Our hobby and repair customers keep asking for a light and a magnifier in one, without a stand that fills the bench.
We need a magnifier lamp that clips to a table's edge, for soldering, crafts and reading.

1. Volume is 50,000 a year. It is a middle-priced product: it should feel solid, but sell in ordinary shops.
2. The clear view is at least 75 mm across, at 3.5 to 5 dioptres, with a stronger spot of at least 15 mm for fine detail. It must stay clear through years of wiping and flux spatter.
3. Light reaches the work from all round the view, so that hands cast no hard shadow. It can be dimmed and doesn't flicker. Switching it on must not shift the view.
4. The head is at most 160 mm wide, so that people can see past it.
5. It goes on and off tabletops 15 to 35 mm thick in seconds, without tools or marks, and with no more than 60 N of hand force.
6. The lens can be set level over work 80 mm in from the table's edge. It stays wherever it is put.
7. It runs from flat two-pin European sockets, 220 to 240 V, 50 Hz. Fingers and tools will touch the underside of the head, and nothing there may give a shock. EN 60598 applies.
8. A 60 N tug on the cord must not reach any connection.
9. When idle, the lens is shielded from dust and can't focus sunlight. The shield stays out of the view during work.
10. The whole set weighs at most 700 g, for posting.
11. It can hang on a 4 mm wall screw with an 8 mm head.
12. We have what a lamp maker usually has: plastics moulding, turning, milling, presswork, sheet metal and wire forming, die casting, plating and painting, board assembly and hand assembly. Suppliers cover optics, electrical parts, rubber, springs and standard hardware.

**Design reasoning**

## The lens sets the loads

A clear view of 85 mm needs a lens about 88 mm across. At f = 225 mm (4.4 dioptres) it holds 35 cm³, which in glass is 35 × 2.5 = 88 g. With shells, boards and fittings I estimate the head at 229 g, or 2.25 N. The neck adds 0.9 N. Three cases follow:

- **Over the work:** 2.25 N × at most 0.24 m = 0.54 N m at the neck's foot.
- **Straight out and level:** 2.25 × 0.31 + 0.9 × 0.10 = 0.79 N m at the neck's foot.
- **Straight out, away from the table:** 2.25 × 0.42 + 0.9 × 0.21 + 0.04 for the stem = 1.2 N m about the clamp's pivot, trying to open it.

With the head over the table, its weight lies ahead of the pivot and presses the upper jaw down.

## Four choices

| Question | Chosen | Alternative | Why the alternative loses |
|---|---|---|---|
| Lens | Glass, 88 g | Acrylic, 42 g | It would just let a stock 9 mm neck hold the head over the work, but it scratches when flux is wiped off |
| Support | 11 mm friction gooseneck, ordered to hold 0.9 N m even when worn | Stock 9 mm neck, 0.45 N m | It sags under 0.54 N m |
| Clamp | Sprung jaws, to be replaced | Screw clamp | It grips every thickness squarely, but from 35 to 15 mm an M8 screw takes 20 / 1.25 = 16 turns |
| Supply | Isolated 24 V plug-in unit | Mains circuit in the lamp | The LEDs stand bare where the hands work, so their legs would be live |

## A neck that is only as long as it must be

The neck is 220 mm long, 12 mm of it held at each end. Below it stands a rigid stem of 100 mm: a 78 mm tube and a 22 mm sleeve. If the neck ran down to the clamp instead, the straight-out moment at its foot would rise to about 1.1 N m, beyond what it holds.

On a 21 mm top the stem leans 47° toward the handles. Its top is 132 mm outside the table's edge. Bent at its tightest radius of 60 mm, the neck comes back 93 mm, and the head adds 133 mm. The lens is then 95 mm in from the edge and about 195 mm above the table, inside its focal length.

Daily bending also twists both ends, and a cable runs through them. Nuts alone could work loose, so the ferrule's 13 mm hexagon sits in a pocket of the head, and the stem has two flats in a square key washer, which sits in a pocket of the clamp.

## Sprung jaws, and why they must go

The two jaws pivot on a 4 mm pin, 64 mm behind the nose. The torsion spring is of 3 mm wire on a 13 mm mean diameter. With 13 active turns, legs included, its rate is 206,000 × 3⁴ / (64 × 13 × 13) = 1,540 N mm/rad.

- Shut, it is wound 60° and gives 1.6 N m, more than the 1.2 N m that would prise the jaws open.
- Fully open, it is wound 108° and gives 2.9 N m, or 47 N at the handles' ends, 62 mm from the pivot.

The rubber pads stand 3 mm above the rims, so rubber bears and not plastic. They lie parallel on a 21 mm board. Thinner and thicker boards are gripped along one line across the pads.

The spring loads the plastic for life. The upper jaw's ears therefore leave the rim on an 8 mm radius, and the lower jaw's cheeks run forward into the pad's seat instead of ending at a step.

The sprung jaws must give way to a metal clamp whose lower jaw slides parallel to the upper and is tightened by a short screw, so that every top is gripped squarely and no ABS carries the force. Its screw force and weight are still to be worked out; about 100 g is free. The model below still has the sprung jaws, and they hold up its release.

## Light round the lens, within 160 mm

Forty 5 mm LEDs stand on a 112 mm circle, 8.8 mm apart, between the lens and the rim. That gives a head 142 mm wide. Eight strings of five run from 24 V, each at about 15 mA: 8 × 15 mA × 24 V = 2.9 W. A transistor follower dims them with smooth direct current, so there is no flicker.

The switch is on the clamp, because pressing the head would bend the neck. The dimmer needs only a light touch, so its wheel sits on the driver board in the head's tail.

The lens lies on a ledge of the lower shell. A 2 mm foam ring, squeezed by about a third, holds it down without hard plastic on the glass. A 20 mm meniscus cemented to the lens makes the strong spot.

The hinged cover has an O-ring squeezed at each knuckle. Its weight turns it with about 0.13 N × 43 mm = 6 N mm, and I estimate the friction at 16 N mm. The hinge's axis lies 43.5 mm from the lens's, just outside the opening's radius of 42.5 mm, and the cover is filled out to it. With the hinge 3 mm further in, a crescent about 2 mm wide would stay bare beside it.

## Materials and processes at 50,000 a year

| Pieces | Material | Process | What it asks of the shape |
|---|---|---|---|
| Jaws, wiring cover, cord clamp, shells, dimmer wheel | ABS V0 | Injection moulding | Draft, even walls, thin ribs; side cores for the pivot holes, hinge holes and ferrule's pocket |
| Dust cover | ABS | Injection moulding | Side cores for the pin holes |
| Stem tube, sleeve, ferrule | S355 steel | Turning, flats milled on the tube, sleeve brazed to it, chrome | Thread reliefs, chamfered bores for the cable |
| Key washer | S355 steel | Piercing and blanking | Round corners |
| Pivot pin | C10C steel | Cold heading, rolled groove | Small head |
| Clamp spring | Spring steel | Coiling | Loaded so that it winds tighter |
| Spring arbor | Acetal | Sawing from tube | Plain ends |
| Pads; lens gasket | EPDM; foam | Steel-rule die | Flat, round corners |
| Boards | FR4 | Etching, routing, soldering | No copper under the screws |

Bought parts are the lenses, LEDs and other board components, gooseneck, stem cable, supply with its cord, rocker switch, potentiometer, hinge pins, O-rings, E-clip, cable tie, nuts, washers and ST2.2 screws.

## Order of assembly

1. Solder and test the boards. Crimp the neck into the brazed stem and the ferrule, and pull the cable through.
2. Lay the key washer in the upper jaw, and fit the stem, washer and nut.
3. Snap in the switch, connect the cord and the stem cable, and screw on the wiring cover with its cord clamp.
4. Stick on the pads. Hold the spring wound in a jig, push in the pin and fit its clip.
5. Fix the lower shell on the ferrule, and tie the cable behind it.
6. Fit the driver and ring boards, solder the wires and test the open head.
7. Lay in the lens. Pin the cover to the upper shell, close the head and drive its six screws.

## Check against the brief

| Need | Verdict |
|---|---|
| Middle price | Not costed; the sum must be done before release, with the new clamp in it |
| View, power, spot | Met: 85 mm, 4.4 dioptres, 20 mm. Both lenses are glass, to stay clear under years of wiping; the spot's cement is to be tested against flux and its cleaner |
| Light, dimming, no flicker | Met by layout and direct current; shadows, and any shift of the view on switching, to be tested |
| Head up to 160 mm wide | Met: 142 mm |
| Tabletops 15 to 35 mm | Missed above 30 mm, new clamp to be tested. The pads' front edges open to 41 mm and their rear edges to 30, so a 35 mm top enters only about 15 mm between them |
| On and off in seconds, no tools or marks | Not shown: the new clamp's turns between 15 and 35 mm are to be worked out and timed, and it needs rubber pads too |
| Up to 60 N to open | To be tested: 47 N at the handles' ends, but the stem's collar takes up the middle of the upper handle, and a hand 50 mm from the pivot already needs 58 N; the new clamp needs no squeeze, but its screw must turn by hand within 60 N too |
| Level lens 80 mm in | Met on a 21 mm top: 95 mm. Missed on the thickest: on 30 mm the upper jaw tips back by about 12°, and the lens reaches only about 55 mm in; with its upper jaw flat, the new clamp keeps 95 mm if its stem stands no further behind the table's edge |
| Stays where put | Met over the work on a 21 mm top, 0.9 against 0.54 N m; on other tops the clamp can rock a little. Straight out it is 0.9 against 0.79, to be tested on worn necks. A neck of 0.8 N m would have no margin for wear, nor for the head's weight, which is an estimate; the stronger one bends harder |
| Flat two-pin sockets, 220 to 240 V | Met: the supply takes 100 to 240 V and has CEE 7/16 pins |
| No shock, EN 60598 | Only isolated 24 V in the lamp; approval to be tested |
| 60 N on the cord | To be tested; it is pinched at two places |
| Dust and sun | Met on the lens's upper face; the underside stays open to dust. May it stay bare, the buyer must say. For work the cover turns back 182° over the tail, out of the view, and its friction should keep it there |
| Up to 700 g | Met with the sprung jaws: about 600 g with the supply. With the new clamp, to be weighed |
| Wall screw | Met with the sprung jaws: 9 mm keyhole with a 4.5 mm slot in the lower one. The new clamp must have the same |

The new clamp must end the first two of these weak spots; I accept only the third:

- Away from 21 mm boards the lamp can rock a little. With the head straight out behind the table's edge it may rock on any board, because the pads are only 26 mm long.
- The ears' roots carry an estimated 20 MPa for as long as the lamp grips a 30 mm board. Creep is to be tested. ABS bears only about half of that for years, so an ear could break and drop the lamp.
- Unclamped, the lamp stands only with its head over the jaws.

design.py (build123d, millimetres) builds the pieces and their assembly, and ends with product, the parts list, where each made piece names the folder of its shop programs. Its other words: bodies: what moves as one, the first standing still; joins: how the copies of a body hold; joints: a tree, each at 0 in the pose drawn; holds_by: the pair that keeps a setting, or hand, or load; lifted: off the floor for this move; stops: copies that meet at the end of a range; springs: their two ends; cables: drawn only; order: each copy with the way it comes from, and how far; show: about six seconds of the product at work; stands: false if it is held, hung or bolted down; mounted: what a wall, door or bench holds; set: formed after fitting; in_place: wound, tied or threaded where it sits; yearly: how many are made in a year; spec: the ratings, loads, sizes and flows of such a product; turn: leaves its place by turning. Part 1 of 2:

FILE: design.py
"""Clip-on LED magnifier lamp: spring clamp, chromed stem and gooseneck, lens head with a ring of LEDs."""

from functools import cache
from math import asin, atan2, cos, degrees, hypot, radians, sin, tan

from build123d import *


DRAFT, ROOT_R = 1, 0.8  # of the mouldings
SCREW_D, SCREW_L, SCREW_HEAD_D, SCREW_HEAD_H = 2.2, 6.5, 4.2, 1.8  # tapping screw ST2.2
PILOT_D, CLEAR_D, BOSS_D = 1.7, 2.4, 4.6

# Jaws: x runs from the nose to the handle, z = 0 is the outer face
JAW_L, NOSE_W, NOSE_R, NOSE_FLAT, WAIST_X, HANDLE_W = 126, 105, 12, 17, 50.5, 60
JAW_WALL, RIM_H, RIB_T = 2.5, 6.5, 1.6
PIVOT_X, PIVOT_H = 64, 20
JAW_ANGLE = 2 * degrees(atan2(PIVOT_H - RIM_H, PIVOT_X))  # shut: the noses meet
JAW_SWING = JAW_ANGLE + 2 * degrees(atan2(PIVOT_H - RIM_H, JAW_L - PIVOT_X))  # open: the handles meet
EAR_R, LUG_W, LUG_T, LUG_L = 11, 9, 2, 22
EAR_ROOT_R = 8  # the spring pulls on the ears for life, so they leave the rim without a notch
EDGE_RIBS_X = 61, 69, 77
CHEEK_R, CHEEK_T, CHEEK_FROM, CHEEK_TO = 7, 2.2, 18, 100
KNEE_AT, KNEE_R, FOOT_T, FOOT_TO = (45.5, 8.7), 15, 3.2, 70  # each cheek is stouter from behind the pivot to its low foot in the pad's seat
CHEEK_Y, FOOT_Y = [HANDLE_W / 2 - JAW_WALL - thick / 2 + 0.1 for thick in (CHEEK_T, FOOT_T)]
CORING_X, CORING_Y, CORING_L, CORING_W = 61, 27, 17, 1.4  # from below, where the stout cheek meets the rim
RIBS_Y, CROSS_RIB_X, RIB_H = (11.5, 19), 108, 9
KEYHOLE_X, KEYHOLE_D, KEYHOLE_SLOT, STUD_X = 98, 9, 4.5, 116
PAD_X, PAD_L, PAD_W, PAD_T, PAD_R, PAD_SEAT = 27.5, 26, 76, 6, 3, 3.5  # 3 above the rims, and parallel on a 21 mm board
PAD_SLOT_L, PAD_SLOT_W, PAD_SLOT_R = 19, 6, 1  # clear the cheeks' feet
NOSE_RIB_X, NOSE_RIB_W = 42, 64
PIN_HEAD_D, PIN_HEAD_H, PIN_HEAD_R = 6.5, 1.5, 1
PIN_D, PIN_L, PIN_POINT = 4, 67, 0.6
PIN_GRIP = HANDLE_W + 2 * LUG_T
GROOVE_AT, GROOVE_D, GROOVE_W, CLIP_D, CLIP_T = PIN_GRIP + 0.2, 3.2, 0.65, 7, 0.6  # E-clip DIN 6799 3.2
WIRE_D, COIL_R, COIL_PITCH, COIL_TURNS, LEG_L, PRELOAD = 3, 6.5, 3.6, 12, 40, 60  # 1.6 N m shut, 47 N at the handles' ends when open
ARBOR_D, ARBOR_BORE, ARBOR_L = 9, 4.2, 48

# Switch housing, collar and wiring room of the upper jaw
HOUSING_SIDE = (12, 12), (72, 18), (120, 15)
HOUSING_H, RAMP_ANGLE = 13.5, 36
SWITCH_X, SWITCH_CUT_L, SWITCH_CUT_W = 65, 19.4, 13  # cut-out of a 21 x 15 rocker switch
SWITCH_PANEL, SWITCH_DEPTH, TAB_X, TAB_Y = 2, 12.5, 7, 3.5
COLLAR_AT, STEM_LEAN = (105, 0, 10.5), 47
COLLAR_D, COLLAR_L, COLLAR_TAPER, RECESS_D = 30.5, 17, 4, 24
RECESS_DEPTH, COLLAR_FLOOR = 3.5, 3.5
ROOM_FROM, ROOM_TO, ROOM_W, ROOM_R, ROOM_DEPTH, COVER_T = 46, 119.5, 41, 15, 8, 2
COVER_SCREWS = [(x, side * y) for x, y in ((51, 18), (116.2, 7)) for side in (-1, 1)]
CORD_D = 5.2  # round sheathed cord 2 x 0.5
SUPPLY_VOLTS, PLUG_W, PLUG_L, PLUG_H, PLUG_RELIEF = 24, 44, 72, 31, 10  # an isolating plug-in supply, since the LEDs are bare
CORD_Y, GRIP_X, GRIP_BITE, EXIT_L = 13, 114.6, 0.7, 16
BAR_AT, BAR_W, BAR_PITCH = (82, 5.5), 7, 11  # the cord clamp
BAR_SCREWS = [(BAR_AT[0], BAR_AT[1] + side * BAR_PITCH / 2) for side in (-1, 1)]
CORE_D, SHEATH_D, TIE_W, TIE_HEAD_W = 1.4, 4, 2.5, 4.7  # the stem's 24 V cable, 2 x 0.25

# Stem
THREAD_D, THREAD_PITCH, THREAD_L, WIRE_BORE = 8, 1, 11, 5  # M8 x 1 lamp thread
RELIEF_D, RELIEF_L, STEM_HOLE, BORE_MOUTH = 6.7, 2, 8.2, 6
WASHER_D, WASHER_T, WASHER_BORE, NUT_AF, NUT_H = 16, 1.6, 8.4, 11, 3
KEY_W, KEY_T, KEY_R, KEY_HOLE_R, FLATS_AF = 13.5, 2, 2, 1.9, 6.6  # the square key washer and the stem's flats
KEY_HOLE, KEY_LAND, POCKET_PLAY = (WASHER_BORE, FLATS_AF + 0.1), KEY_T + 0.2, 0.15
TUBE_D, TUBE_L = 10, 78
NECK_D, SLEEVE_D = 11, 12.5  # 2 mm stouter: the 230 g head needs 0.54 N m over the work and 0.79 held straight out, and a stock 9 mm neck holds 0.45
SLEEVE_L, SLEEVE_TAPER, FERRULE_L = 22, 3, 22.5
DIMPLE_D, DIMPLE_DEPTH, DIMPLE_BACK, SLEEVE_TURN = 3, 0.5, 5, -80
FERRULE_TURN = -45  # its dimples
NECK_PITCH, NECK_GROOVE, NECK_SECTIONS = 3.3, 0.6, 4
NECK_BORE, NECK_GRIP, NECK_PLAY, NECK_LEAD = 5.5, 12, 0.2, 0.25
SPIGOT_HOLE, SPIGOT_D, SPIGOT_L = 9, 8.9, 10  # the gap takes the braze
NECK_RISE, NECK_BOW, NECK_ENTRY = 96, (138, 36, 294), 30  # the bend that the neck is set to
FLANGE_AF, FLANGE_T = 13, 2.5  # the ferrule's hexagon
POINT_SLOPE = 0.6  # of a 118 degree drill

# Head: z = 0 is the underside, the lens axis is z, the tail points along x
HEAD_AT, HEAD_YAW, HEAD_PITCH, HEAD_ROLL = (-42.5, -26.5, 360), 22.5, 23.5, -48
HEAD_R, TAIL_X, TAIL_ANGLE, TAIL_R = 71, 113.5, 23, 12
WALL, BEVEL, SEAM_Z, TOP_Z, LIP_H = 2, 7.5, 8, 16, 1.5
OPENING_R, CHAMFER_R = 42.5, 46.5
LENS_D, LENS_EDGE, LENS_CURVE, LENS_Z = 88, 1.5, 230, 5.7  # biconvex, 4.4 dioptres
SPOT_D, SPOT_X, SPOT_EDGE, SPOT_BULGE = 20, -32, 0.6, 1.2
GASKET_BORE, GASKET_W, GASKET_T, GASKET_TOP = 85.2, 3.2, 2, 8.65  # foam, squeezed by a third against the lens
LEDS, LED_R, LED_HOLE = 40, 56, 5.5  # holes for 5 mm LEDs
CHANNEL_W, CHANNEL_FLOOR_W, CHANNEL_DEPTH = 10.5, 6.5, 2.5
WELL_R, WELL_ANGLES, WELL_D, WELL_DEPTH = 65.5, (65, 145, 215, 295), 5, 6.3
TAIL_SCREWS, TAIL_SEAT = [(105, side * 17) for side in (-1, 1)], 9.7  # driven from above
SOCKET_FROM, SOCKET_W, SOCKET_DEPTH, SOCKET_TAPER, SOCKET_R, SOCKET_BLEND = 71, 26, 11.5, 10, 4, 3
NECK_Z, SOCKET_WALL = -0.5, 2.5
BOARD_T, RING_Z, RING_W, POST_R, POST_ANGLES = 1.2, 10.6, 9, 63.5, (0, 120, 240)
DRIVER_Z, DRIVER_FROM, DRIVER_TO, DRIVER_EDGE, DRIVER_INSET = 4.1, 65, 101.5, -4, 7.5
DRIVER_POSTS, PEG_D, PEG_H, PEG_FOOT = [(68.5, -35), (71, -14), (98.5, -12.7)], 2.2, 3, 3.6
SUPPLY_PADS, DRIVER_PADS = [(x, -6.5) for x in (84, 79.5)], [(x, -6.5) for x in (70.5, 75)]  # plus and minus
RING_PADS = [(POST_R, -12.5), (POST_R, 12.5)]
WHEEL_AT, WHEEL_D, WHEEL_T, WHEEL_Z, WHEEL_FLUTES = (87, -27.2), 30, 3, 10.6, 48
POT_W, POT_H, POT_SHAFT, POT_FLAT, POT_PINS = 9.5, 4.5, 4, 3, [(x, 6.5) for x in (-2.5, 0, 2.5)]
POT_LUGS = [(x, -2) for x in (-4.3, 4.3)]
LID_D, LID_T, LID_PLATE, LID_RIM, NOTCH_D, LID_ANGLE = 87, 4.9, 1.6, 2.2, 10, 70
HINGE_X, HINGE_H, HINGE_W, HINGE_EAR_W, HINGE_EAR_T, LID_OPEN = 43.5, 3.7, 50, 9, 2, 182.1  # the hinge stands clear of the opening
LID_FLANK = 40  # the cover's sides run in to the hinge at this angle, clear of the ears
KNUCKLE_D, KNUCKLE_L, KNUCKLE_HOLE = 6.6, 10, 6
HINGE_PIN_D, HINGE_PIN_L, EAR_BORE = 2, 8, 2.2
O_RING_BORE, O_RING_CORD, O_RING_GAP, O_RING_SEAT = 4, 1.5, 1.15, 0.9  # O-ring 4 x 1.5, squeezed by nearly a quarter

LOW = Align.CENTER, Align.CENTER, Align.MIN
HIGH = Align.CENTER, Align.CENTER, Align.MAX


def polar(r, angle):
    return r * cos(radians(angle)), r * sin(radians(angle))


def up(z):
    return Plane.XY.offset(z)


def down(z):
    return Plane((0, 0, z), x_dir=(1, 0, 0), z_dir=(0, 0, -1))


WELLS = [polar(WELL_R, a) for a in WELL_ANGLES]
POSTS = [polar(POST_R, a) for a in POST_ANGLES]
COLLAR = Pos(COLLAR_AT) * Rot(0, STEM_LEAN, 0)
SOCKET = Pos(TAIL_X - 0.2, 0, NECK_Z) * Rot(0, 90 + DRAFT, 0)  # the socket's back face leans by the draft
FERRULE = SOCKET * Pos(0, 0, -FLANGE_T) * Rot(0, 0, 90)
POT = Pos(*WHEEL_AT, DRIVER_Z + BOARD_T) * Rot(0, 0, TAIL_ANGLE)
PIVOT = Pos(PIVOT_X, 0, PIVOT_H)
UPPER = PIVOT * Rot(0, -JAW_ANGLE, 0) * Pos(-PIVOT_X, 0, PIVOT_H)
STEM = UPPER * COLLAR * Pos(0, 0, KEY_T - RECESS_DEPTH)
NUT_SEAT = UPPER * COLLAR * Pos(0, 0, -RECESS_DEPTH - COLLAR_FLOOR) * Rot(180, 0, 0)
NECK_FOOT = STEM * Pos(0, 0, TUBE_L + SLEEVE_L)
HEAD = Pos(HEAD_AT) * Rot(0, 0, HEAD_YAW) * Rot(0, HEAD_PITCH, 0) * Rot(HEAD_ROLL, 0, 0)
NECK_TOP = HEAD * FERRULE * Pos(0, 0, FERRULE_L)
HINGE = HEAD * Pos(HINGE_X, 0, TOP_Z + HINGE_H)
KNUCKLES = [Rot(-90 * side, 0, 0) * Pos(0, 0, HINGE_W / 2 - O_RING_GAP) for side in (-1, 1)]
SWITCH = UPPER * Pos(SWITCH_X, 0, HOUSING_H) * Rot(0, 0, 180)


def point(place, x=0, y=0, z=0):
    return tuple((place * Pos(x, y, z)).position)


def way(place, x, y, z):
    return tuple(Vector(point(place, x, y, z)) - place.position)


def turned(*profile):
    """A solid of revolution about z, from (radius, z) corners."""
    with BuildPart() as part:
        with BuildSketch(Plane.XZ):
            Polygon(*profile, align=None)
        revolve(axis=Axis.Z)
    return part.part


def boss(d, tip, root, taper=DRAFT):
    """A drafted post along z, d across at its tip."""
    return turned((0, tip), (d / 2, tip), (d / 2 + abs(root - tip) * tan(radians(taper)), root), (0, root))


def hexagon(af, height):
    """A hexagonal prism on z = 0, with flats across y."""
    with BuildPart() as prism:
        with BuildSketch():
            RegularPolygon(af / 2, 6, major_radius=False)
        extrude(amount=height)
    return prism.part


def blade(outline, y, thick, root):
    """A rib or ear: an outline in x and z, drafted on both faces from the plane root."""
    with BuildPart() as rib:
        with BuildSketch(root):
            Rectangle(4 * JAW_L, thick)
        extrude(amount=2 * PIVOT_H, taper=DRAFT * 0.6)
        with BuildSketch(Plane.XZ):
            add(outline)
        extrude(amount=thick, both=True, mode=Mode.INTERSECT)
    return rib.part.moved(Pos(0, y, 0))


# ---------------------------------------------------------------- clamp


def jaw_plan(inset=0):
    nose, handle = NOSE_W / 2, HANDLE_W / 2
    with BuildSketch() as plan:
        with BuildLine():
            Line((0, 0), (0, nose - NOSE_R))
            RadiusArc((0, nose - NOSE_R), (NOSE_R, nose), NOSE_R)
            Line((NOSE_R, nose), (NOSE_FLAT, nose))
            TangentArc((NOSE_FLAT, nose), (WAIST_X, handle), tangent=(1, 0))
            Line((WAIST_X, handle), (JAW_L - handle, handle))
            RadiusArc((JAW_L - handle, handle), (JAW_L, 0), handle)
            mirror(about=Plane.XZ)
        make_face()
        fillet(plan.vertices().filter_by_position(Axis.X, WAIST_X - 1, WAIST_X + 1), 2.5)
        if inset:
            offset(amount=-inset)
    return plan.sketch


@cache
def jaw_tray():
    """The rimmed plate that both jaws share, open upward, with the pad's seat and the rib behind it."""
    with BuildPart() as tray:
        with BuildSketch(down(RIM_H)):
            add(jaw_plan())
        extrude(amount=RIM_H, taper=2 * DRAFT)
        fillet(tray.faces().sort_by(Axis.Z)[0].edges(), 2)
        with BuildSketch(down(RIM_H)):
            add(jaw_plan(JAW_WALL))
        extrude(amount=RIM_H - JAW_WALL, taper=2 * DRAFT, mode=Mode.SUBTRACT)
        fillet(tray.faces().filter_by(Plane.XY).sort_by(Axis.Z)[1].edges(), ROOT_R)
        with BuildSketch(up(JAW_WALL)):
            with Locations((PAD_X, 0)):
                RectangleRounded(PAD_L, PAD_W, PAD_R)
        extrude(amount=PAD_SEAT - JAW_WALL)
        with BuildSketch(up(JAW_WALL)):
            with Locations((NOSE_RIB_X, 0)):
                Rectangle(RIB_T, NOSE_RIB_W)
        extrude(amount=3, taper=DRAFT)
    return tray.part


def make_lower_jaw():
    with BuildSketch() as cheek:
        Polygon((CHEEK_FROM, JAW_WALL), (CHEEK_TO, JAW_WALL), (CHEEK_TO - 1, RIM_H - 0.5), (PIVOT_X, PIVOT_H + CHEEK_R * 1.25), KNEE_AT, align=None)
        fillet(cheek.vertices().sort_by(Axis.Y)[-1], CHEEK_R)
        fillet(cheek.vertices().sort_by(Axis.X)[1], KNEE_R)
    with BuildSketch() as foot:
        Polygon((CHEEK_FROM, JAW_WALL), (FOOT_TO, JAW_WALL), (FOOT_TO - 1, 2 * PIVOT_H), (CHEEK_FROM, 2 * PIVOT_H), align=None)
        add(cheek.sketch, mode=Mode.INTERSECT)
    with BuildSketch() as rib:
        Polygon((NOSE_RIB_X, JAW_WALL), (CROSS_RIB_X, JAW_WALL), (CROSS_RIB_X, RIM_H), (PIVOT_X + 20, RIB_H), (WAIST_X, RIB_H), (NOSE_RIB_X, JAW_WALL + 2.5), align=None)
    with BuildPart() as jaw:
        add(jaw_tray())
        with Locations((PAD_X, 0, JAW_WALL)):  # the pad's seat runs on into the rib behind it
            Box(NOSE_RIB_X - PAD_X, NOSE_RIB_W, PAD_SEAT - JAW_WALL, align=(Align.MIN, Align.CENTER, Align.MIN))
        for side in (-1, 1):
            add(blade(cheek.sketch, side * CHEEK_Y, CHEEK_T, up(JAW_WALL)))
            add(blade(foot.sketch, side * FOOT_Y, FOOT_T, up(JAW_WALL)))
            for y in RIBS_Y:
                add(blade(rib.sketch, side * y, RIB_T, up(JAW_WALL)))
        with BuildSketch(up(JAW_WALL)):
            with Locations((CROSS_RIB_X, 0)):
                Rectangle(RIB_T, HANDLE_W - 3 * JAW_WALL)
        extrude(amount=3, taper=DRAFT)
        with BuildSketch():
            with Locations(*[(CORING_X, side * CORING_Y) for side in (-1, 1)]):
                SlotOverall(CORING_L, CORING_W)
        extrude(amount=RIM_H - JAW_WALL, taper=DRAFT, mode=Mode.SUBTRACT)
        with Locations((STUD_X, 0)):
            add(boss(3, JAW_WALL + 2, JAW_WALL))
        with BuildSketch():  # keyhole for a wall screw
            with Locations((KEYHOLE_X, 0)):
                Circle(KEYHOLE_D / 2)
            SlotCenterPoint((KEYHOLE_X + 2.5, 0), (KEYHOLE_X + 5, 0), KEYHOLE_SLOT)
        extrude(amount=JAW_WALL, mode=Mode.SUBTRACT)
        with Locations(PIVOT * Rot(90, 0, 0)):
            Cylinder(PIN_D / 2 + 0.125, HANDLE_W, mode=Mode.SUBTRACT)
    return jaw.part


def switch_housing(inset, foot):
    """The raised housing from the height foot up, or with an inset the room inside it."""
    grow = -foot * tan(radians(3 * DRAFT)) - inset
    with BuildPart() as housing:
        with BuildSketch(up(foot)):
            with BuildLine():
                side = ThreePointArc(*[(x, -y - grow) for x, y in HOUSING_SIDE])
                Line(side @ 0, (HOUSING_SIDE[0][0], 0))
                Line(side @ 1, (HOUSING_SIDE[-1][0], 0))
                mirror(about=Plane.XZ)
            make_face()
        extrude(amount=HOUSING_H - inset - foot, taper=3 * DRAFT)
        if not inset:
            fillet(housing.faces().sort_by(Axis.Z)[-1].edges().sort_by(SortBy.LENGTH)[-2:], 1.5)
        split(bisect_by=Plane(Pos(HOUSING_SIDE[0][0], 0, 0) * Rot(0, -RAMP_ANGLE, 0)).offset(-inset), keep=Keep.BOTTOM)
        split(bisect_by=Plane(COLLAR).offset(-inset), keep=Keep.BOTTOM)
    return housing.part


def room_plan(inset=0):
    with BuildSketch() as plan:
        with Locations(((ROOM_FROM + ROOM_TO) / 2, 0)):
            Rectangle(ROOM_TO - ROOM_FROM - 2 * inset, ROOM_W - 2 * inset)
        fillet(plan.vertices().group_by(Axis.X)[-1], ROOM_R - inset)
        fillet(plan.vertices().group_by(Axis.X)[0], 2.5 - inset)
    return plan.sketch


def collar_recess():
    """The collar's mouth, with the pocket for the key washer in its floor."""
    pocket = KEY_W + POCKET_PLAY
    with BuildPart() as recess:  # round at its mouth; its front wall follows the mould's pull
        with Locations(COLLAR):
            add(boss(RECESS_D - 0.6, KEY_T - RECESS_DEPTH, 1, 5 * DRAFT))
            with Locations((pocket / 2, 0, -RECESS_DEPTH)):
                Box(RECESS_D, pocket, KEY_T, align=(Align.MAX, Align.CENTER, Align.MIN))
        with BuildSketch(Plane(COLLAR)):
            Circle(RECESS_D / 2)
        extrude(amount=RECESS_D, dir=(tan(radians(DRAFT)), 0, -1), mode=Mode.INTERSECT)
    return recess.part


def stem_hole():
    with BuildPart() as hole:
        with BuildSketch(Plane(COLLAR).offset(-RECESS_DEPTH)):
            RectangleRounded(KEY_HOLE[0], KEY_HOLE[1] + 0.1, KEY_HOLE_R)
        extrude(amount=-COLLAR_FLOOR)
    return hole.part


def pivot_ears():
    """The upper jaw's rim, carried on down round the pivot; in front, each ear's root follows it round the waist."""
    with BuildPart() as ears:
        for inset, lean, mode in ((0, 1, Mode.ADD), (JAW_WALL, -1, Mode.SUBTRACT)):
            with BuildSketch(down(-RIM_H)):
                add(jaw_plan(inset))
            extrude(amount=PIVOT_H + EAR_R, taper=lean * DRAFT * 0.6, mode=mode)
        with BuildSketch(Plane.XZ) as outline:
            Polygon((PIVOT_X - EAR_R - 0.5, -RIM_H), (PIVOT_X - EAR_R, -PIVOT_H), (PIVOT_X + EAR_R, -PIVOT_H), (PIVOT_X + EAR_R + 0.5, -RIM_H), align=None)
            Rectangle(JAW_L, RIM_H, align=(Align.MIN, Align.MAX))
            fillet(outline.vertices().filter_by_position(Axis.X, 1, JAW_L - 1).group_by(Axis.Y)[-1], EAR_ROOT_R)
            with Locations((PIVOT_X, -PIVOT_H)):
                Circle(EAR_R)
        extrude(amount=NOSE_W, both=True, mode=Mode.INTERSECT)
    return ears.part

def make_upper_jaw():
    with BuildPart() as hollow:
        add(switch_housing(JAW_WALL, -ROOM_DEPTH - 4))
        with Locations(COLLAR):
            add(boss(COLLAR_D - 2 * JAW_WALL, 0, -COLLAR_L, COLLAR_TAPER))
        split(bisect_by=Plane(COLLAR).offset(-JAW_WALL), keep=Keep.BOTTOM)
        with BuildSketch(Plane(COLLAR)):  # the stem's seat
            Circle(COLLAR_D / 2)
            Rectangle(COLLAR_D, ROOM_W, align=(Align.MAX, Align.CENTER))
        extrude(amount=-RECESS_DEPTH - COLLAR_FLOOR, mode=Mode.SUBTRACT)
        with BuildSketch(down(HOUSING_H)):  # a partition shuts the wiring room's front
            with Locations((ROOM_FROM + RIB_T / 2, 0)):
                Rectangle(RIB_T + 0.5, ROOM_W)
        extrude(amount=HOUSING_H + JAW_WALL, taper=DRAFT * 0.6, mode=Mode.SUBTRACT)
    with BuildPart() as jaw:
        with Locations(COLLAR):
            add(boss(COLLAR_D, 0, -COLLAR_L, COLLAR_TAPER))
        split(bisect_by=Plane.XY, keep=Keep.TOP)
        add(switch_housing(0, 0))
        fillet([e for e in jaw.faces().filter_by(Plane(COLLAR)).edges() if e.center().Z > 1], 1)
        add(jaw_tray().rotate(Axis.X, 180))
        add(pivot_ears())
        add(hollow.part, mode=Mode.SUBTRACT)
        add([collar_recess(), stem_hole()], mode=Mode.SUBTRACT)
        with Locations((SWITCH_X, 0, HOUSING_H)):
            Box(SWITCH_CUT_L, SWITCH_CUT_W, JAW_WALL, align=HIGH, mode=Mode.SUBTRACT)
            with Locations((0, 0, -SWITCH_PANEL)):  # thinned for the switch's catches
                Box(SWITCH_CUT_L + 4, SWITCH_CUT_W + 4, JAW_WALL, align=HIGH, mode=Mode.SUBTRACT)
        with BuildPart() as wall:  # of the wiring room
            with BuildSketch(down(-JAW_WALL)):
                add(room_plan())
            extrude(amount=ROOM_DEPTH - JAW_WALL, taper=DRAFT)
            with BuildSketch(up(-ROOM_DEPTH)):
                add(room_plan(RIB_T - 0.1))
            extrude(amount=ROOM_DEPTH - JAW_WALL, taper=DRAFT, mode=Mode.SUBTRACT)
            with Locations(*COVER_SCREWS):
                add(boss(BOSS_D - 0.2, -ROOM_DEPTH, -JAW_WALL))
                with Locations((0, 0, -JAW_WALL)):
                    Cylinder(PILOT_D / 2, ROOM_DEPTH, align=HIGH, mode=Mode.SUBTRACT)
        with BuildSketch(up(-ROOM_DEPTH)):  # the cord's way out
            with Locations((JAW_L, CORD_Y)):
                Rectangle(2 * EXIT_L, CORD_D + 0.4)
        extrude(amount=ROOM_DEPTH - JAW_WALL, taper=DRAFT, mode=Mode.SUBTRACT)
        with Locations((GRIP_X, CORD_Y, -JAW_WALL)):
            Box(RIB_T, CORD_D, GRIP_BITE, align=HIGH)
        for side in (-1, 1):
            with BuildSketch(Plane((PIVOT_X, side * (HANDLE_W / 2 - 0.5), -PIVOT_H), x_dir=(0, 0, 1), z_dir=(0, side, 0))):
                SlotOverall(LUG_L, LUG_W)
            extrude(amount=LUG_T + 0.5, taper=10)
            with BuildSketch(up(-RIM_H)):
                with Locations(*[(x, side * (HANDLE_W / 2 - 0.7)) for x in EDGE_RIBS_X]):
                    Rectangle(3, 3)
            extrude(amount=RIM_H + 0.3, taper=3 * DRAFT)
        with Locations(Pos(PIVOT_X, 0, -PIVOT_H) * Rot(90, 0, 0)):
            Cylinder(PIN_D / 2 + 0.05, PIN_GRIP, mode=Mode.SUBTRACT)
    return jaw.part


def make_wiring_cover():
    with BuildPart() as cover:
        with BuildSketch(down(0)):
            add(room_plan())
        extrude(amount=COVER_T, taper=2 * DRAFT)
        with Locations((GRIP_X, CORD_Y), BAR_AT):  # pinch the cord against the ribs of jaw and cord clamp
            Box(RIB_T, CORD_D, GRIP_BITE, align=LOW)
        with Locations(*BAR_SCREWS):
            add(boss(BOSS_D, CORD_D, 0))
            Cylinder(PILOT_D / 2, CORD_D, align=LOW, mode=Mode.SUBTRACT)
        with Locations(*COVER_SCREWS):
            Hole(CLEAR_D / 2)
    return cover.part


def make_cord_clamp():
    with BuildPart() as bar:
        with BuildSketch():
            RectangleRounded(BAR_W, BAR_PITCH + BOSS_D + 1, 2)
        extrude(amount=COVER_T, taper=2 * DRAFT)
        Box(RIB_T, CORD_D, GRIP_BITE, align=HIGH)
        with GridLocations(0, BAR_PITCH, 1, 2):
            Hole(CLEAR_D / 2)
    return bar.part


def make_pad():
    with BuildPart() as pad:
        with BuildSketch() as outline:
            RectangleRounded(PAD_L, PAD_W, PAD_R)
            with Locations(*[(PAD_L / 2, side * FOOT_Y) for side in (-1, 1)]):
                Rectangle(2 * PAD_SLOT_L, PAD_SLOT_W, mode=Mode.SUBTRACT)
            fillet([v for v in outline.vertices() if abs(v.Y) < FOOT_Y + PAD_SLOT_W], PAD_SLOT_R)
        extrude(amount=PAD_T)
    return pad.part


def make_pivot_pin():
    with BuildPart() as pin:
        Cylinder(PIN_HEAD_D / 2, PIN_HEAD_H, align=LOW)
        fillet(pin.edges().sort_by(Axis.Z)[-1], PIN_HEAD_R)
        Cylinder(PIN_D / 2, PIN_L, align=HIGH)
        chamfer(pin.edges().sort_by(Axis.Z)[0], PIN_POINT)
        with BuildSketch(down(-GROOVE_AT)):
            Circle(PIN_D)
            Circle(GROOVE_D / 2, mode=Mode.SUBTRACT)
        extrude(amount=GROOVE_W, mode=Mode.SUBTRACT)
    return pin.part


def make_e_clip():
    with BuildPart() as clip:  # a plain open ring
        with BuildSketch():
            Circle(CLIP_D / 2)
            Circle(GROOVE_D / 2, mode=Mode.SUBTRACT)
            Rectangle(CLIP_D, 0.85 * GROOVE_D, align=(Align.MIN, Align.CENTER), mode=Mode.SUBTRACT)
        extrude(amount=CLIP_T)
    return clip.part


def make_spring_arbor():
    with BuildPart() as arbor:
        Cylinder(ARBOR_D / 2, ARBOR_L)
        Hole(ARBOR_BORE / 2)
    return arbor.part


# Each leg leaves the coil at a tangent and stands with its tip on a jaw's floor
LEG_DROP = PIVOT_H - JAW_WALL
LEG_ANGLE = degrees(asin(LEG_DROP / hypot(LEG_L, COIL_R + WIRE_D / 2)) - atan2(COIL_R + WIRE_D / 2, LEG_L))
COIL_SWEEP = 360 * COIL_TURNS + 180 - JAW_ANGLE - 2 * LEG_ANGLE
COIL_L = COIL_PITCH * COIL_SWEEP / 360
SPRING = PIVOT * Pos(0, COIL_L / 2, 0) * Rot(90, 0, 0) * Rot(0, 0, -90 - LEG_ANGLE)


def spring_path():
    with BuildLine() as path:
        coil = Helix(COIL_PITCH, COIL_L, COIL_R, lefthand=True)
        Line((COIL_R, LEG_L), coil @ 0)
        Line(coil @ 1, coil @ 1 + polar(LEG_L, -90 - COIL_SWEEP))
    return path.wire()


def make_clamp_spring():
    path = spring_path()
    with BuildPart() as spring:
        with BuildSketch(Plane(path @ 0, z_dir=path % 0)):
            Circle(WIRE_D / 2)
        sweep(path=path)
    return spring.part


def make_switch_body():
    """Rocker switch 21 x 15; the cores are soldered to its four tabs and sleeved."""
    with BuildPart() as body:
        Box(21, 15, 2, align=LOW)
        fillet(body.edges().filter_by(Axis.Z), 1)
        chamfer(body.faces().sort_by(Axis.Z)[-1].edges(), 0.5)
        Box(SWITCH_CUT_L - 0.3, SWITCH_CUT_W - 0.3, SWITCH_DEPTH, align=HIGH)
        with BuildSketch(Plane.XZ):  # snap wedges
            Polygon((9.5, -SWITCH_PANEL), (10.2, -SWITCH_PANEL - 0.1), (9.5, -8), align=None)
            mirror(about=Plane.YZ)
        extrude(amount=3, both=True)
        with Locations((0, 0, -4.6)):
            Box(16.9, 11.3, 10, align=LOW, mode=Mode.SUBTRACT)
        with Locations(Pos(0, 0, 1) * Rot(90, 0, 0)):
            Cylinder(0.65, 12.2, mode=Mode.SUBTRACT)
        with Locations(*[(x, side * TAB_Y, -SWITCH_DEPTH) for x in (0, TAB_X) for side in (-1, 1)]):
            Box(0.8, 3.6, 7.5, align=HIGH)
    return body.part


def make_switch_rocker():
    with BuildPart() as rocker:
        with BuildSketch(Plane.XZ):
            Circle(8.3)
            Polygon((0, 1.3), (8.3, 2.8), (8.3, -2), (-8.3, -2), (-8.3, 2.8), align=None, mode=Mode.INTERSECT)
        extrude(amount=5.5, both=True)
        Cylinder(0.6, 12.1, rotation=(90, 0, 0))
    return rocker.part


PLUG_NOSE, PLUG_PINS = 18, [(side * 9.3, 4) for side in (-1, 1)]  # European plug CEE 7/16: pins 4 mm, 18.6 apart


def make_plug():
    """The plug-in supply; z = 0 lies against the wall socket, and the cord leaves toward -y."""
    with BuildPart() as plug:
        with BuildSketch():
            RectangleRounded(PLUG_W, PLUG_L, 6)
        extrude(amount=PLUG_H)
        fillet(plug.faces().sort_by(Axis.Z)[-1].edges(), 3)
        with BuildSketch() as nose:
            with Locations((0, PLUG_PINS[0][1])):
                Polygon((17.6, 0), (12.6, 6.8), (-12.6, 6.8), (-17.6, 0), (-12.6, -6.8), (12.6, -6.8), align=None)
            fillet(nose.vertices(), 2)
        extrude(amount=-PLUG_NOSE)
        with Locations(Pos(0, -PLUG_L / 2, PLUG_H / 2) * Rot(90, 0, 0)):
            add(boss(CORD_D + 0.8, PLUG_RELIEF, 0, 6))
    return plug.part


def make_plug_pin():
    with BuildPart() as pin:
        Cylinder(2, 19, align=HIGH)
        fillet(pin.edges().sort_by(Axis.Z)[0], 1.4)
    return pin.part


# ---------------------------------------------------------------- stem


def stud(land=0):
    """The threaded end below a shoulder at z = 0, from the bore outward, with a plain land before the thread's relief."""
    tip = (WIRE_BORE / 2, (BORE_MOUTH - WIRE_BORE) / 2 - THREAD_L), (BORE_MOUTH / 2, -THREAD_L), (THREAD_D / 2 - 0.6, -THREAD_L), (THREAD_D / 2, 0.6 - THREAD_L)
    return *tip, (THREAD_D / 2, -land - RELIEF_L), (RELIEF_D / 2, -land - RELIEF_L), (RELIEF_D / 2, -land), (THREAD_D / 2, -land)


def make_stem_tube():
    top = TUBE_L + SPIGOT_L
    mouth = (BORE_MOUTH / 2, top), (WIRE_BORE / 2, top - (BORE_MOUTH - WIRE_BORE) / 2)
    with BuildPart() as tube:
        add(turned(*stud(KEY_LAND), (THREAD_D / 2, 0), (TUBE_D / 2, 0), (TUBE_D / 2, TUBE_L), (SPIGOT_D / 2, TUBE_L), (SPIGOT_D / 2, top - 1), (SPIGOT_D / 2 - 0.3, top), *mouth))
        with GridLocations(0, FLATS_AF + THREAD_D, 1, 2):  # two flats for the key washer
            Box(THREAD_D, THREAD_D, THREAD_L, align=HIGH, mode=Mode.SUBTRACT)
    return tube.part


def make_key_washer():
    """It sits on the stem's flats and in the collar's pocket, so that the stem can't turn."""
    with BuildPart() as washer:
        with BuildSketch():
            RectangleRounded(KEY_W, KEY_W, KEY_R)
            RectangleRounded(*KEY_HOLE, KEY_HOLE_R, mode=Mode.SUBTRACT)
        extrude(amount=KEY_T)
    return washer.part


def dimples(d, z, turn):
    """Two punch marks, facing each other across a tube of diameter d."""
    with BuildPart() as marks:
        with Locations(*[Rot(0, 0, turn + a) * Pos(d / 2, 0, z) * Rot(0, 90, 0) for a in (0, 180)]):
            Cone(0.5, DIMPLE_D / 2, DIMPLE_DEPTH, align=HIGH)
    return marks.part


def neck_seat(mouth, crimped):
    """The socket for the gooseneck, from its outside round to its floor. Crimping closes its play."""
    floor, play = mouth - NECK_GRIP, 0 if crimped else NECK_PLAY
    outside, inside = (SLEEVE_D + play) / 2, (NECK_D + play) / 2
    return ((SLEEVE_D + NECK_PLAY) / 2, floor - 2), (outside, floor), (outside, mouth), (inside + NECK_LEAD, mouth), (inside, mouth - NECK_LEAD), (inside, floor)


def crimp(socket, mouth, turn):
    """Punched in from outside, each dimple dents the neck and keys it against pull and twist."""
    with BuildPart() as crimped:
        add(socket)
        add(dimples(SLEEVE_D, mouth - DIMPLE_BACK, turn), mode=Mode.SUBTRACT)
        add(dimples(NECK_D + 0.1, mouth - DIMPLE_BACK, turn))
    return crimped.part


def make_sleeve(crimped=True):
    sleeve = turned((SPIGOT_HOLE / 2, 0), (TUBE_D / 2, 0), ((SLEEVE_D + NECK_PLAY) / 2, SLEEVE_TAPER), *neck_seat(SLEEVE_L, crimped), (SPIGOT_HOLE / 2, SLEEVE_L - NECK_GRIP))
    return crimp(sleeve, SLEEVE_L, SLEEVE_TURN) if crimped else sleeve


def make_ferrule(crimped=True):
    """Its hexagon sits in a pocket of the lower shell, so that the head can't turn on it."""
    floor = FERRULE_L - NECK_GRIP
    mouth = (BORE_MOUTH / 2, floor), (WIRE_BORE / 2, floor - (BORE_MOUTH - WIRE_BORE) / 2 * POINT_SLOPE)
    with BuildPart() as ferrule:
        add(turned(*stud(), (FLANGE_AF, 0), (FLANGE_AF, FLANGE_T), ((SLEEVE_D + NECK_PLAY) / 2, FLANGE_T), *neck_seat(FERRULE_L, crimped), *mouth))
        with Locations((0, 0, -THREAD_L)):
            add(hexagon(FLANGE_AF, THREAD_L + FERRULE_L), mode=Mode.INTERSECT)
    return crimp(ferrule.part, FERRULE_L, FERRULE_TURN) if crimped else ferrule.part


def neck_path():
    return Bezier(point(NECK_FOOT), point(NECK_FOOT, z=NECK_RISE), NECK_BOW, point(NECK_TOP, z=NECK_ENTRY), point(NECK_TOP)).edge()


def make_gooseneck(section):
    """One of the lengths between which the neck bends. Each turn of the winding shows as a rib."""
    path, r = neck_path().moved(Pos(-NECK_FOOT.position)), NECK_D / 2
    turns = round(path.length / NECK_SECTIONS / NECK_PITCH)
    start, end = section / NECK_SECTIONS, (section + 1) / NECK_SECTIONS
    across = [Plane(path @ t, z_dir=path % t) for t in (start + (k + 0.5) * (end - start) / turns for k in range(turns))]
    with BuildPart() as neck:
        with BuildSketch(Plane(path @ start, z_dir=path % start)):
            Circle(r - NECK_GROOVE)
            Circle(NECK_BORE / 2, mode=Mode.SUBTRACT)
        sweep(path=path.trim(start, end))
        with Locations(*across):
            add(turned((r - 1, -1.3), (r - 0.3, -1.3), (r, -0.8), (r, 0.8), (r - 0.3, 1.3), (r - 1, 1.3)))
        for t, mouth, turn in ((0, NECK_FOOT, SLEEVE_TURN), (1, NECK_TOP, FERRULE_TURN)):  # the plain ends sit in sleeve and ferrule
            if t in (start, end):
                with Locations(Pos(-NECK_FOOT.position) * mouth):
                    add(turned((NECK_BORE / 2 - 0.1, 0.1), (r, 0.1), (r, -NECK_GRIP), (NECK_BORE / 2 - 0.1, -NECK_GRIP)))
                    add(dimples(NECK_D + 0.1, -DIMPLE_BACK, turn), mode=Mode.SUBTRACT)
    return neck.part


def make_washer():
    return turned((WASHER_BORE / 2, 0), (WASHER_D / 2, 0), (WASHER_D / 2, WASHER_T), (WASHER_BORE / 2, WASHER_T))


def make_cable_tie():
    """Drawn tight round the stem's cable, it bears on the ferrule's end and keeps a pull off the solder."""
    with BuildPart() as tie:  # a plain ring and head
        Cylinder(SHEATH_D / 2 + 1, TIE_W)
        with Locations((SHEATH_D / 2 + 2.3, 0)):
            Box(3.6, 5, TIE_HEAD_W)
        Hole(SHEATH_D / 2)
    return tie.part


def make_nut():
    """A lamp nut, small enough for a ring spanner in the head's socket."""
    r = NUT_AF / 2
    with BuildPart() as nut:
        add(hexagon(NUT_AF, NUT_H))
        add(turned((THREAD_D / 2, 0), (r - 0.1, 0), (r + 1, 0.6), (r + 1, NUT_H - 0.6), (r - 0.1, NUT_H), (THREAD_D / 2, NUT_H)), mode=Mode.INTERSECT)
    return nut.part


def make_screw():
    with BuildPart() as screw:
        add(turned((0, -SCREW_L), (0.2, -SCREW_L), (SCREW_D / 2, 1.8 - SCREW_L), (SCREW_D / 2, 0), (SCREW_HEAD_D / 2, 0), (SCREW_HEAD_D / 2, 1.1), (1.4, SCREW_HEAD_H), (0, SCREW_HEAD_H)))
        with BuildSketch(up(SCREW_HEAD_H)):
            Rectangle(2.2, 0.5)
            Rectangle(0.5, 2.2)
        extrude(amount=-1, mode=Mode.SUBTRACT)
    return screw.part


# ---------------------------------------------------------------- head


def head_plan(inset=0):
    r, end = HEAD_R - inset, TAIL_X - inset
    x, y = polar(r, 90 - TAIL_ANGLE)
    corner = y - (end - x) * tan(radians(TAIL_ANGLE))
    with BuildSketch() as plan:
        with BuildLine():
            ThreePointArc((x, y), (-r, 0), (x, -y))
            Polyline((x, -y), (end, -corner), (end, corner), (x, y))
        make_face()
        fillet(plan.vertices().group_by(Axis.X)[-1], TAIL_R - inset)
    return plan.sketch


def lens_sag(r):
    """How far a face of the lens stands beyond its rim, at the radius r."""
    return (LENS_CURVE**2 - r**2) ** 0.5 - (LENS_CURVE**2 - LENS_D**2 / 4) ** 0.5


def neck_socket(inset, back):
    """The socket under the tail, or with an inset the room inside it."""
    with BuildPart() as socket:
        with BuildSketch(down(SEAM_Z)):
            SlotCenterPoint((TAIL_X, 0), (SOCKET_FROM + SOCKET_W / 2, 0), SOCKET_W - 2 * inset)
        extrude(amount=SEAM_Z + SOCKET_DEPTH - inset, taper=SOCKET_TAPER)
        fillet(socket.faces().sort_by(Axis.Z)[0].edges(), SOCKET_R - inset)
        split(bisect_by=Plane(SOCKET).offset(-back), keep=Keep.BOTTOM)
    return socket.part


def ferrule_pocket(beyond):
    """The pocket for the ferrule's hexagon and the hole for its stud, drawn on beyond the socket's face."""
    with BuildPart() as pocket:
        with BuildSketch(Plane(FERRULE)):
            RegularPolygon((FLANGE_AF + POCKET_PLAY) / 2, 6, major_radius=False)
        extrude(amount=FLANGE_T + beyond, dir=(1, 0, 0))
        with BuildSketch(Plane(FERRULE)):
            Circle(STEM_HOLE / 2)
        extrude(amount=SOCKET_WALL + 0.5, dir=(-1, 0, 0))
    return pocket.part

def make_lower_shell():
    seat, lip, slope = LENS_D / 2 + 0.2, WALL + 0.15, WALL * 2**0.5
    mouth, floor = CHANNEL_W / 2, CHANNEL_FLOOR_W / 2
    with BuildPart() as hollow:
        with BuildSketch(down(BEVEL - 0.7)):
            add(head_plan(slope + 0.7))
        extrude(amount=BEVEL - 0.7 - WALL, taper=45)
        with BuildSketch(up(BEVEL - 0.7)):
            add(head_plan(slope + 0.7))
        extrude(amount=SEAM_Z + LIP_H)
        add(neck_socket(WALL, FLANGE_T + SOCKET_WALL))
        add(turned((LED_R - mouth - 1, WALL), (LED_R + mouth + 0.5, WALL), (LED_R + floor + 0.8, CHANNEL_DEPTH + WALL), (LED_R - floor - 0.8, CHANNEL_DEPTH + WALL)), mode=Mode.SUBTRACT)
        add(turned((0, 0), (seat + 1.7, 0), (seat + 1.5, LENS_Z + LENS_EDGE), (seat + 0.05, LENS_Z + LENS_EDGE), (seat, LENS_Z + 0.04), (OPENING_R, LENS_Z - lens_sag(OPENING_R)), (0, WALL)), mode=Mode.SUBTRACT)
        with Locations(*WELLS):
            add(boss(WELL_D + 2.6, SEAM_Z, 0), mode=Mode.SUBTRACT)
        with Locations(*POSTS):
            add(boss(BOSS_D, RING_Z, 0), mode=Mode.SUBTRACT)
        with Locations(*TAIL_SCREWS):
            add(boss(BOSS_D, SEAM_Z, 0), mode=Mode.SUBTRACT)
        with Locations(*DRIVER_POSTS):  # the driver board drops over three pegs
            add(boss(PEG_FOOT, DRIVER_Z, 0), mode=Mode.SUBTRACT)
            add(boss(PEG_D, DRIVER_Z + PEG_H, DRIVER_Z), mode=Mode.SUBTRACT)
    with BuildPart() as shell:
        with BuildSketch(down(BEVEL)):
            add(head_plan())
        extrude(amount=BEVEL, taper=45)
        with BuildSketch(up(BEVEL)):
            add(head_plan())
        extrude(amount=SEAM_Z - BEVEL)
        with BuildSketch(up(SEAM_Z)):  # locating lip
            add(head_plan(lip))
            with Locations(*WELLS):
                Circle(WELL_D / 2 + 2.5, mode=Mode.SUBTRACT)
        extrude(amount=LIP_H)
        with BuildSketch(up(SEAM_Z)):
            with Locations(*POSTS):
                Circle(BOSS_D / 2 + 0.5)
        extrude(amount=RING_Z - SEAM_Z)
        add(neck_socket(0, 0))
        fillet([e for e in shell.edges() if abs(e.center().Y) < SOCKET_W / 2 and e.center().X > SOCKET_FROM - 1 and abs(e.center().Z) < 0.01 and e.length > 20], SOCKET_BLEND)
        add(hollow.part, mode=Mode.SUBTRACT)
        add(turned((0, 0), (CHAMFER_R, 0), (OPENING_R + 0.1, 1.3), (OPENING_R, LENS_Z), (0, LENS_Z)), mode=Mode.SUBTRACT)
        add(turned((LED_R - mouth, 0), (LED_R + mouth, 0), (LED_R + floor, CHANNEL_DEPTH), (LED_R - floor, CHANNEL_DEPTH)), mode=Mode.SUBTRACT)
        with PolarLocations(LED_R, LEDS, start_angle=180 / LEDS):
            Cylinder(LED_HOLE / 2, SEAM_Z, align=LOW, mode=Mode.SUBTRACT)
        with Locations(*WELLS):
            add(boss(WELL_D, WELL_DEPTH, -1), mode=Mode.SUBTRACT)
            Hole(CLEAR_D / 2)
        with Locations(*[(x, y, RING_Z) for x, y in POSTS]):
            Cylinder(PILOT_D / 2, SCREW_L + 0.5, align=HIGH, mode=Mode.SUBTRACT)
        with Locations(*TAIL_SCREWS):
            add(boss(PILOT_D - 0.05, WALL, SEAM_Z, DRAFT * 0.6), mode=Mode.SUBTRACT)
        add(ferrule_pocket(1), mode=Mode.SUBTRACT)
    return shell.part


def make_upper_shell():
    roof = TOP_Z - WALL
    with BuildPart() as shell:
        with BuildSketch(up(SEAM_Z)):
            add(head_plan())
        extrude(amount=TOP_Z - SEAM_Z, taper=DRAFT)
        fillet(shell.faces().sort_by(Axis.Z)[-1].edges(), 2)
        with BuildSketch(up(SEAM_Z)):
            add(head_plan(WALL))
        extrude(amount=roof - SEAM_Z, taper=DRAFT, mode=Mode.SUBTRACT)
        fillet(shell.faces().filter_by(Plane.XY).sort_by(Axis.Z)[1].edges(), ROOT_R)
        add(turned((OPENING_R, GASKET_TOP), (OPENING_R + 1.8, GASKET_TOP), (OPENING_R + 2, roof), (OPENING_R, roof)))  # presses the gasket on the lens
        add(boss(2 * OPENING_R, SEAM_Z, TOP_Z), mode=Mode.SUBTRACT)
        with Locations(*WELLS):
            add(boss(BOSS_D, SEAM_Z, roof))
        with BuildSketch(down(roof)):  # each boss is tied to the wall
            with Locations(*[Rot(0, 0, a) * Pos(HEAD_R - WALL - 0.5, 0) for a in WELL_ANGLES]):
                Rectangle(3, RIB_T)
        extrude(amount=roof - SEAM_Z, taper=DRAFT)
        with Locations(*WELLS):
            add(boss(PILOT_D - 0.1, roof - 0.2, DRIVER_Z, DRAFT * 0.6), mode=Mode.SUBTRACT)
        with Locations(*DRIVER_POSTS):  # hollow posts hold the driver board down on its pegs
            add(boss(BOSS_D, DRIVER_Z + BOARD_T, roof))
            add(boss(PEG_D + 0.3, roof - 0.2, DRIVER_Z, DRAFT * 0.6), mode=Mode.SUBTRACT)
        with Locations(*TAIL_SCREWS):
            add(boss(WELL_D + 2.6, SEAM_Z, roof))
            add(boss(WELL_D, TAIL_SEAT, TOP_Z), mode=Mode.SUBTRACT)
            Hole(CLEAR_D / 2)
        with Locations(WHEEL_AT):
            add(boss(WHEEL_D + 1, roof, SEAM_Z), mode=Mode.SUBTRACT)
        for side in (-1, 1):
            add(blade(hinge_ear(), side * (HINGE_W + HINGE_EAR_T) / 2, HINGE_EAR_T, up(TOP_Z)))
        with Locations(Pos(HINGE_X, 0, TOP_Z + HINGE_H) * Rot(90, 0, 0)):
            Cylinder(EAR_BORE / 2, 2 * HINGE_W, mode=Mode.SUBTRACT)
    return shell.part


def hinge_ear():
    with BuildSketch() as ear:
        with Locations((HINGE_X, TOP_Z)):
            Trapezoid(HINGE_EAR_W, 2 * HINGE_H, 85, align=(Align.CENTER, Align.MIN))
        fillet(ear.vertices().group_by(Axis.Y)[-1], HINGE_H)
    return ear.sketch


def make_dust_cover():
    """Built shut, about its hinge axis y."""
    front, hollow = -HINGE_X - LID_D / 2, LID_T - LID_PLATE
    x, y = polar(LID_D / 2, 90 - LID_FLANK)
    corner = y - (HINGE_X - x) * tan(radians(LID_FLANK))
    with BuildSketch() as plan:  # a disc, filled out to the hinge
        with BuildLine():
            ThreePointArc((x - HINGE_X, y), (front, 0), (x - HINGE_X, -y))
            Polyline((x - HINGE_X, -y), (0, -corner), (0, corner), (x - HINGE_X, y))
        make_face()
    with BuildPart() as lid:
        extrude(plan.sketch, amount=LID_T - HINGE_H)
        fillet(lid.faces().sort_by(Axis.Z)[-1].edges(), 1)
        extrude(plan.sketch, amount=-HINGE_H, taper=DRAFT)
        with BuildSketch(up(-HINGE_H)):
            add(plan.sketch)
            offset(amount=-LID_RIM)
            with Locations((front + 2, 0)):
                Circle(NOTCH_D / 2 + 1.5, mode=Mode.SUBTRACT)
        extrude(amount=hollow, taper=DRAFT, mode=Mode.SUBTRACT)
        with Locations((front + 2, 0, -HINGE_H)):  # finger notch
            Cone(NOTCH_D / 2, NOTCH_D / 2 - 2.5, hollow, align=LOW, mode=Mode.SUBTRACT)
        with Locations(*KNUCKLES):  # each knuckle carries an O-ring on a spigot, and takes a pin through the ear
            Cylinder(KNUCKLE_D / 2, KNUCKLE_L, align=HIGH)
            Cylinder(O_RING_BORE / 2, O_RING_SEAT, align=LOW)
            Cylinder(HINGE_PIN_D / 2, 2 * KNUCKLE_HOLE, mode=Mode.SUBTRACT)
    return lid.part


def make_hinge_pin():
    """Its knurled half bites into the knuckle, and its plain half turns in the ear."""
    with BuildPart() as pin:  # the knurl is left off
        Cylinder(HINGE_PIN_D / 2, HINGE_PIN_L, align=LOW)
        chamfer(pin.edges().filter_by(GeomType.CIRCLE), 0.2)
    return pin.part


def make_o_ring():
    """Squeezed between the cover's knuckle and an ear, it holds the cover at any angle."""
    with BuildPart() as ring:
        Torus((O_RING_BORE + O_RING_CORD) / 2, O_RING_CORD / 2)
    return ring.part


def make_lens():
    with BuildPart() as lens:
        with BuildSketch(Plane.XZ):
            with BuildLine():
                TangentArc((0, LENS_EDGE + lens_sag(0)), (LENS_D / 2, LENS_EDGE), tangent=(1, 0))
                Line((LENS_D / 2, LENS_EDGE), (LENS_D / 2, 0))
                TangentArc((0, -lens_sag(0)), (LENS_D / 2, 0), tangent=(1, 0))
                Line((0, -lens_sag(0)), (0, LENS_EDGE + lens_sag(0)))
            make_face()
        revolve(axis=Axis.Z)
    return lens.part


def make_lens_gasket():
    inner = GASKET_BORE / 2
    return turned((inner, 0), (inner + GASKET_W, 0), (inner + GASKET_W, GASKET_T), (inner, GASKET_T))


def make_spot_lens():
    """A meniscus whose hollow face lies on the main lens."""
    rim = LENS_CURVE - (LENS_CURVE**2 - SPOT_D**2 / 4) ** 0.5
    with BuildPart() as spot:
        with BuildSketch(Plane.XZ):
            with BuildLine():
                TangentArc((0, 0), (SPOT_D / 2, rim), tangent=(1, 0))
                Line((SPOT_D / 2, rim), (SPOT_D / 2, -SPOT_EDGE))
                TangentArc((0, -SPOT_EDGE - SPOT_BULGE), (SPOT_D / 2, -SPOT_EDGE), tangent=(1, 0))
                Line((0, -SPOT_EDGE - SPOT_BULGE), (0, 0))
            make_face()
        revolve(axis=Axis.Z)
    return spot.part


def make_ring_board():
    """The LEDs stand on its upper face; it is fitted face down."""
    with BuildPart() as board:
        with BuildSketch() as outline:
            Circle(LED_R + RING_W / 2)
            with Locations(*[Rot(0, 0, a) * Pos(POST_R - 3, 0) for a in POST_ANGLES]):
                SlotCenterToCenter(6, 7)
            with Locations((POST_R - 3, 0)):  # tab for the wires
                RectangleRounded(13, 31, 2)
            Circle(LED_R - RING_W / 2, mode=Mode.SUBTRACT)
            fillet([v for v in outline.vertices() if abs(hypot(v.X, v.Y) - LED_R - RING_W / 2) < 0.01], 1)
            with Locations(*POSTS):
                Circle(CLEAR_D / 2, mode=Mode.SUBTRACT)
        extrude(amount=BOARD_T)
    return board.part


def make_driver_board():
    with BuildPart() as board:
        with BuildSketch() as outline:
            add(head_plan(DRIVER_INSET))
            with Locations((DRIVER_FROM, DRIVER_EDGE)):
                Rectangle(DRIVER_TO - DRIVER_FROM, HEAD_R, align=(Align.MIN, Align.MAX), mode=Mode.INTERSECT)
            fillet(outline.vertices(), 2)
            with Locations(*DRIVER_POSTS):
                Circle(CLEAR_D / 2, mode=Mode.SUBTRACT)
            with Locations(*[point(POT, x, y)[:2] for x, y in POT_PINS + POT_LUGS]):
                Circle(0.5, mode=Mode.SUBTRACT)
        extrude(amount=BOARD_T)
    return board.part


def make_pot_body():  # the dimmer
    with BuildPart() as body:
        with Locations((0, 1.25)):
            Box(POT_W, POT_W + 2.5, POT_H, align=LOW)
        fillet(body.edges().filter_by(Axis.Z), 1)
        with Locations((0, 0, POT_H)):
            Hole(POT_SHAFT / 2 + 0.05, POT_H - 1)
        with Locations(*POT_PINS, *POT_LUGS):
            Cylinder(0.4, 2.5, align=HIGH)
    return body.part


def shaft_section(fit=0):
    with BuildSketch() as section:
        Circle(POT_SHAFT / 2 + fit)
        with Locations((POT_FLAT + fit, 0)):
            Rectangle(POT_SHAFT, POT_SHAFT, mode=Mode.SUBTRACT)
    return section.sketch


def make_pot_shaft():
    shoulder = WHEEL_Z - DRIVER_Z - BOARD_T
    with BuildPart() as shaft:
        with Locations((0, 0, 1)):
            Cylinder(POT_SHAFT / 2, shoulder - 1, align=LOW)
        with BuildSketch(up(shoulder)):
            add(shaft_section())
        extrude(amount=WHEEL_T)
    return shaft.part


def make_dimmer_wheel():
    with BuildPart() as wheel:
        with BuildSketch():
            Circle(WHEEL_D / 2)
            with PolarLocations(WHEEL_D / 2 + 0.3, WHEEL_FLUTES, start_angle=180 / WHEEL_FLUTES):
                Circle(0.65, mode=Mode.SUBTRACT)
            add(shaft_section(0.06), mode=Mode.SUBTRACT)  # keyed by the flat, and shut in between the shaft's shoulder and the roof
        extrude(amount=WHEEL_T)
        add(turned((3.5, WHEEL_T), (3.7, 1.8), (WHEEL_D / 2 - 1.9, 1.8), (WHEEL_D / 2 - 1.7, WHEEL_T)), mode=Mode.SUBTRACT)
    return wheel.part


FLIP = Rot(180, 0, 0)
SPOT = Pos(0, 0, LENS_Z - lens_sag(0) + LENS_CURVE) * Rot(0, degrees(atan2(-SPOT_X, LENS_CURVE)), 0) * Pos(0, 0, -LENS_CURVE)
PLUG = Pos(345, 40, PLUG_H) * Rot(0, 0, -90) * Rot(0, 180, 0)
PIN = PIVOT * Rot(90, 0, 0) * Pos(0, 0, PIN_GRIP / 2)
LID = HINGE * Rot(0, LID_ANGLE, 0)

if __name__ == "__main__":
    pad, nut, washer, screw, o_ring, hinge_pin, plug_pin = make_pad(), make_nut(), make_washer(), make_screw(), make_o_ring(), make_hinge_pin(), make_plug_pin()
    assembly = Compound(children=[
        Location() * make_lower_jaw(),  # Lower jaw-1
        UPPER * make_upper_jaw(),  # Upper jaw-1
        Pos(PAD_X, 0, PAD_SEAT) * pad,  # Pad-1
        UPPER * FLIP * Pos(PAD_X, 0, PAD_SEAT) * pad,  # Pad-2
        PIN * make_pivot_pin(),  # Pivot pin-1
        PIN * Pos(0, 0, -GROOVE_AT - GROOVE_W) * make_e_clip(),  # E-clip-1
        PIVOT * Rot(90, 0, 0) * make_spring_arbor(),  # Spring arbor-1
        SPRING * make_clamp_spring(),  # Clamp spring-1
        SWITCH * make_switch_body(),  # Switch body-1
        SWITCH * Pos(0, 0, 1) * Rot(0, -10, 0) * make_switch_rocker(),  # Switch rocker-1
        UPPER * Pos(0, 0, -ROOM_DEPTH) * make_wiring_cover(),  # Wiring cover-1
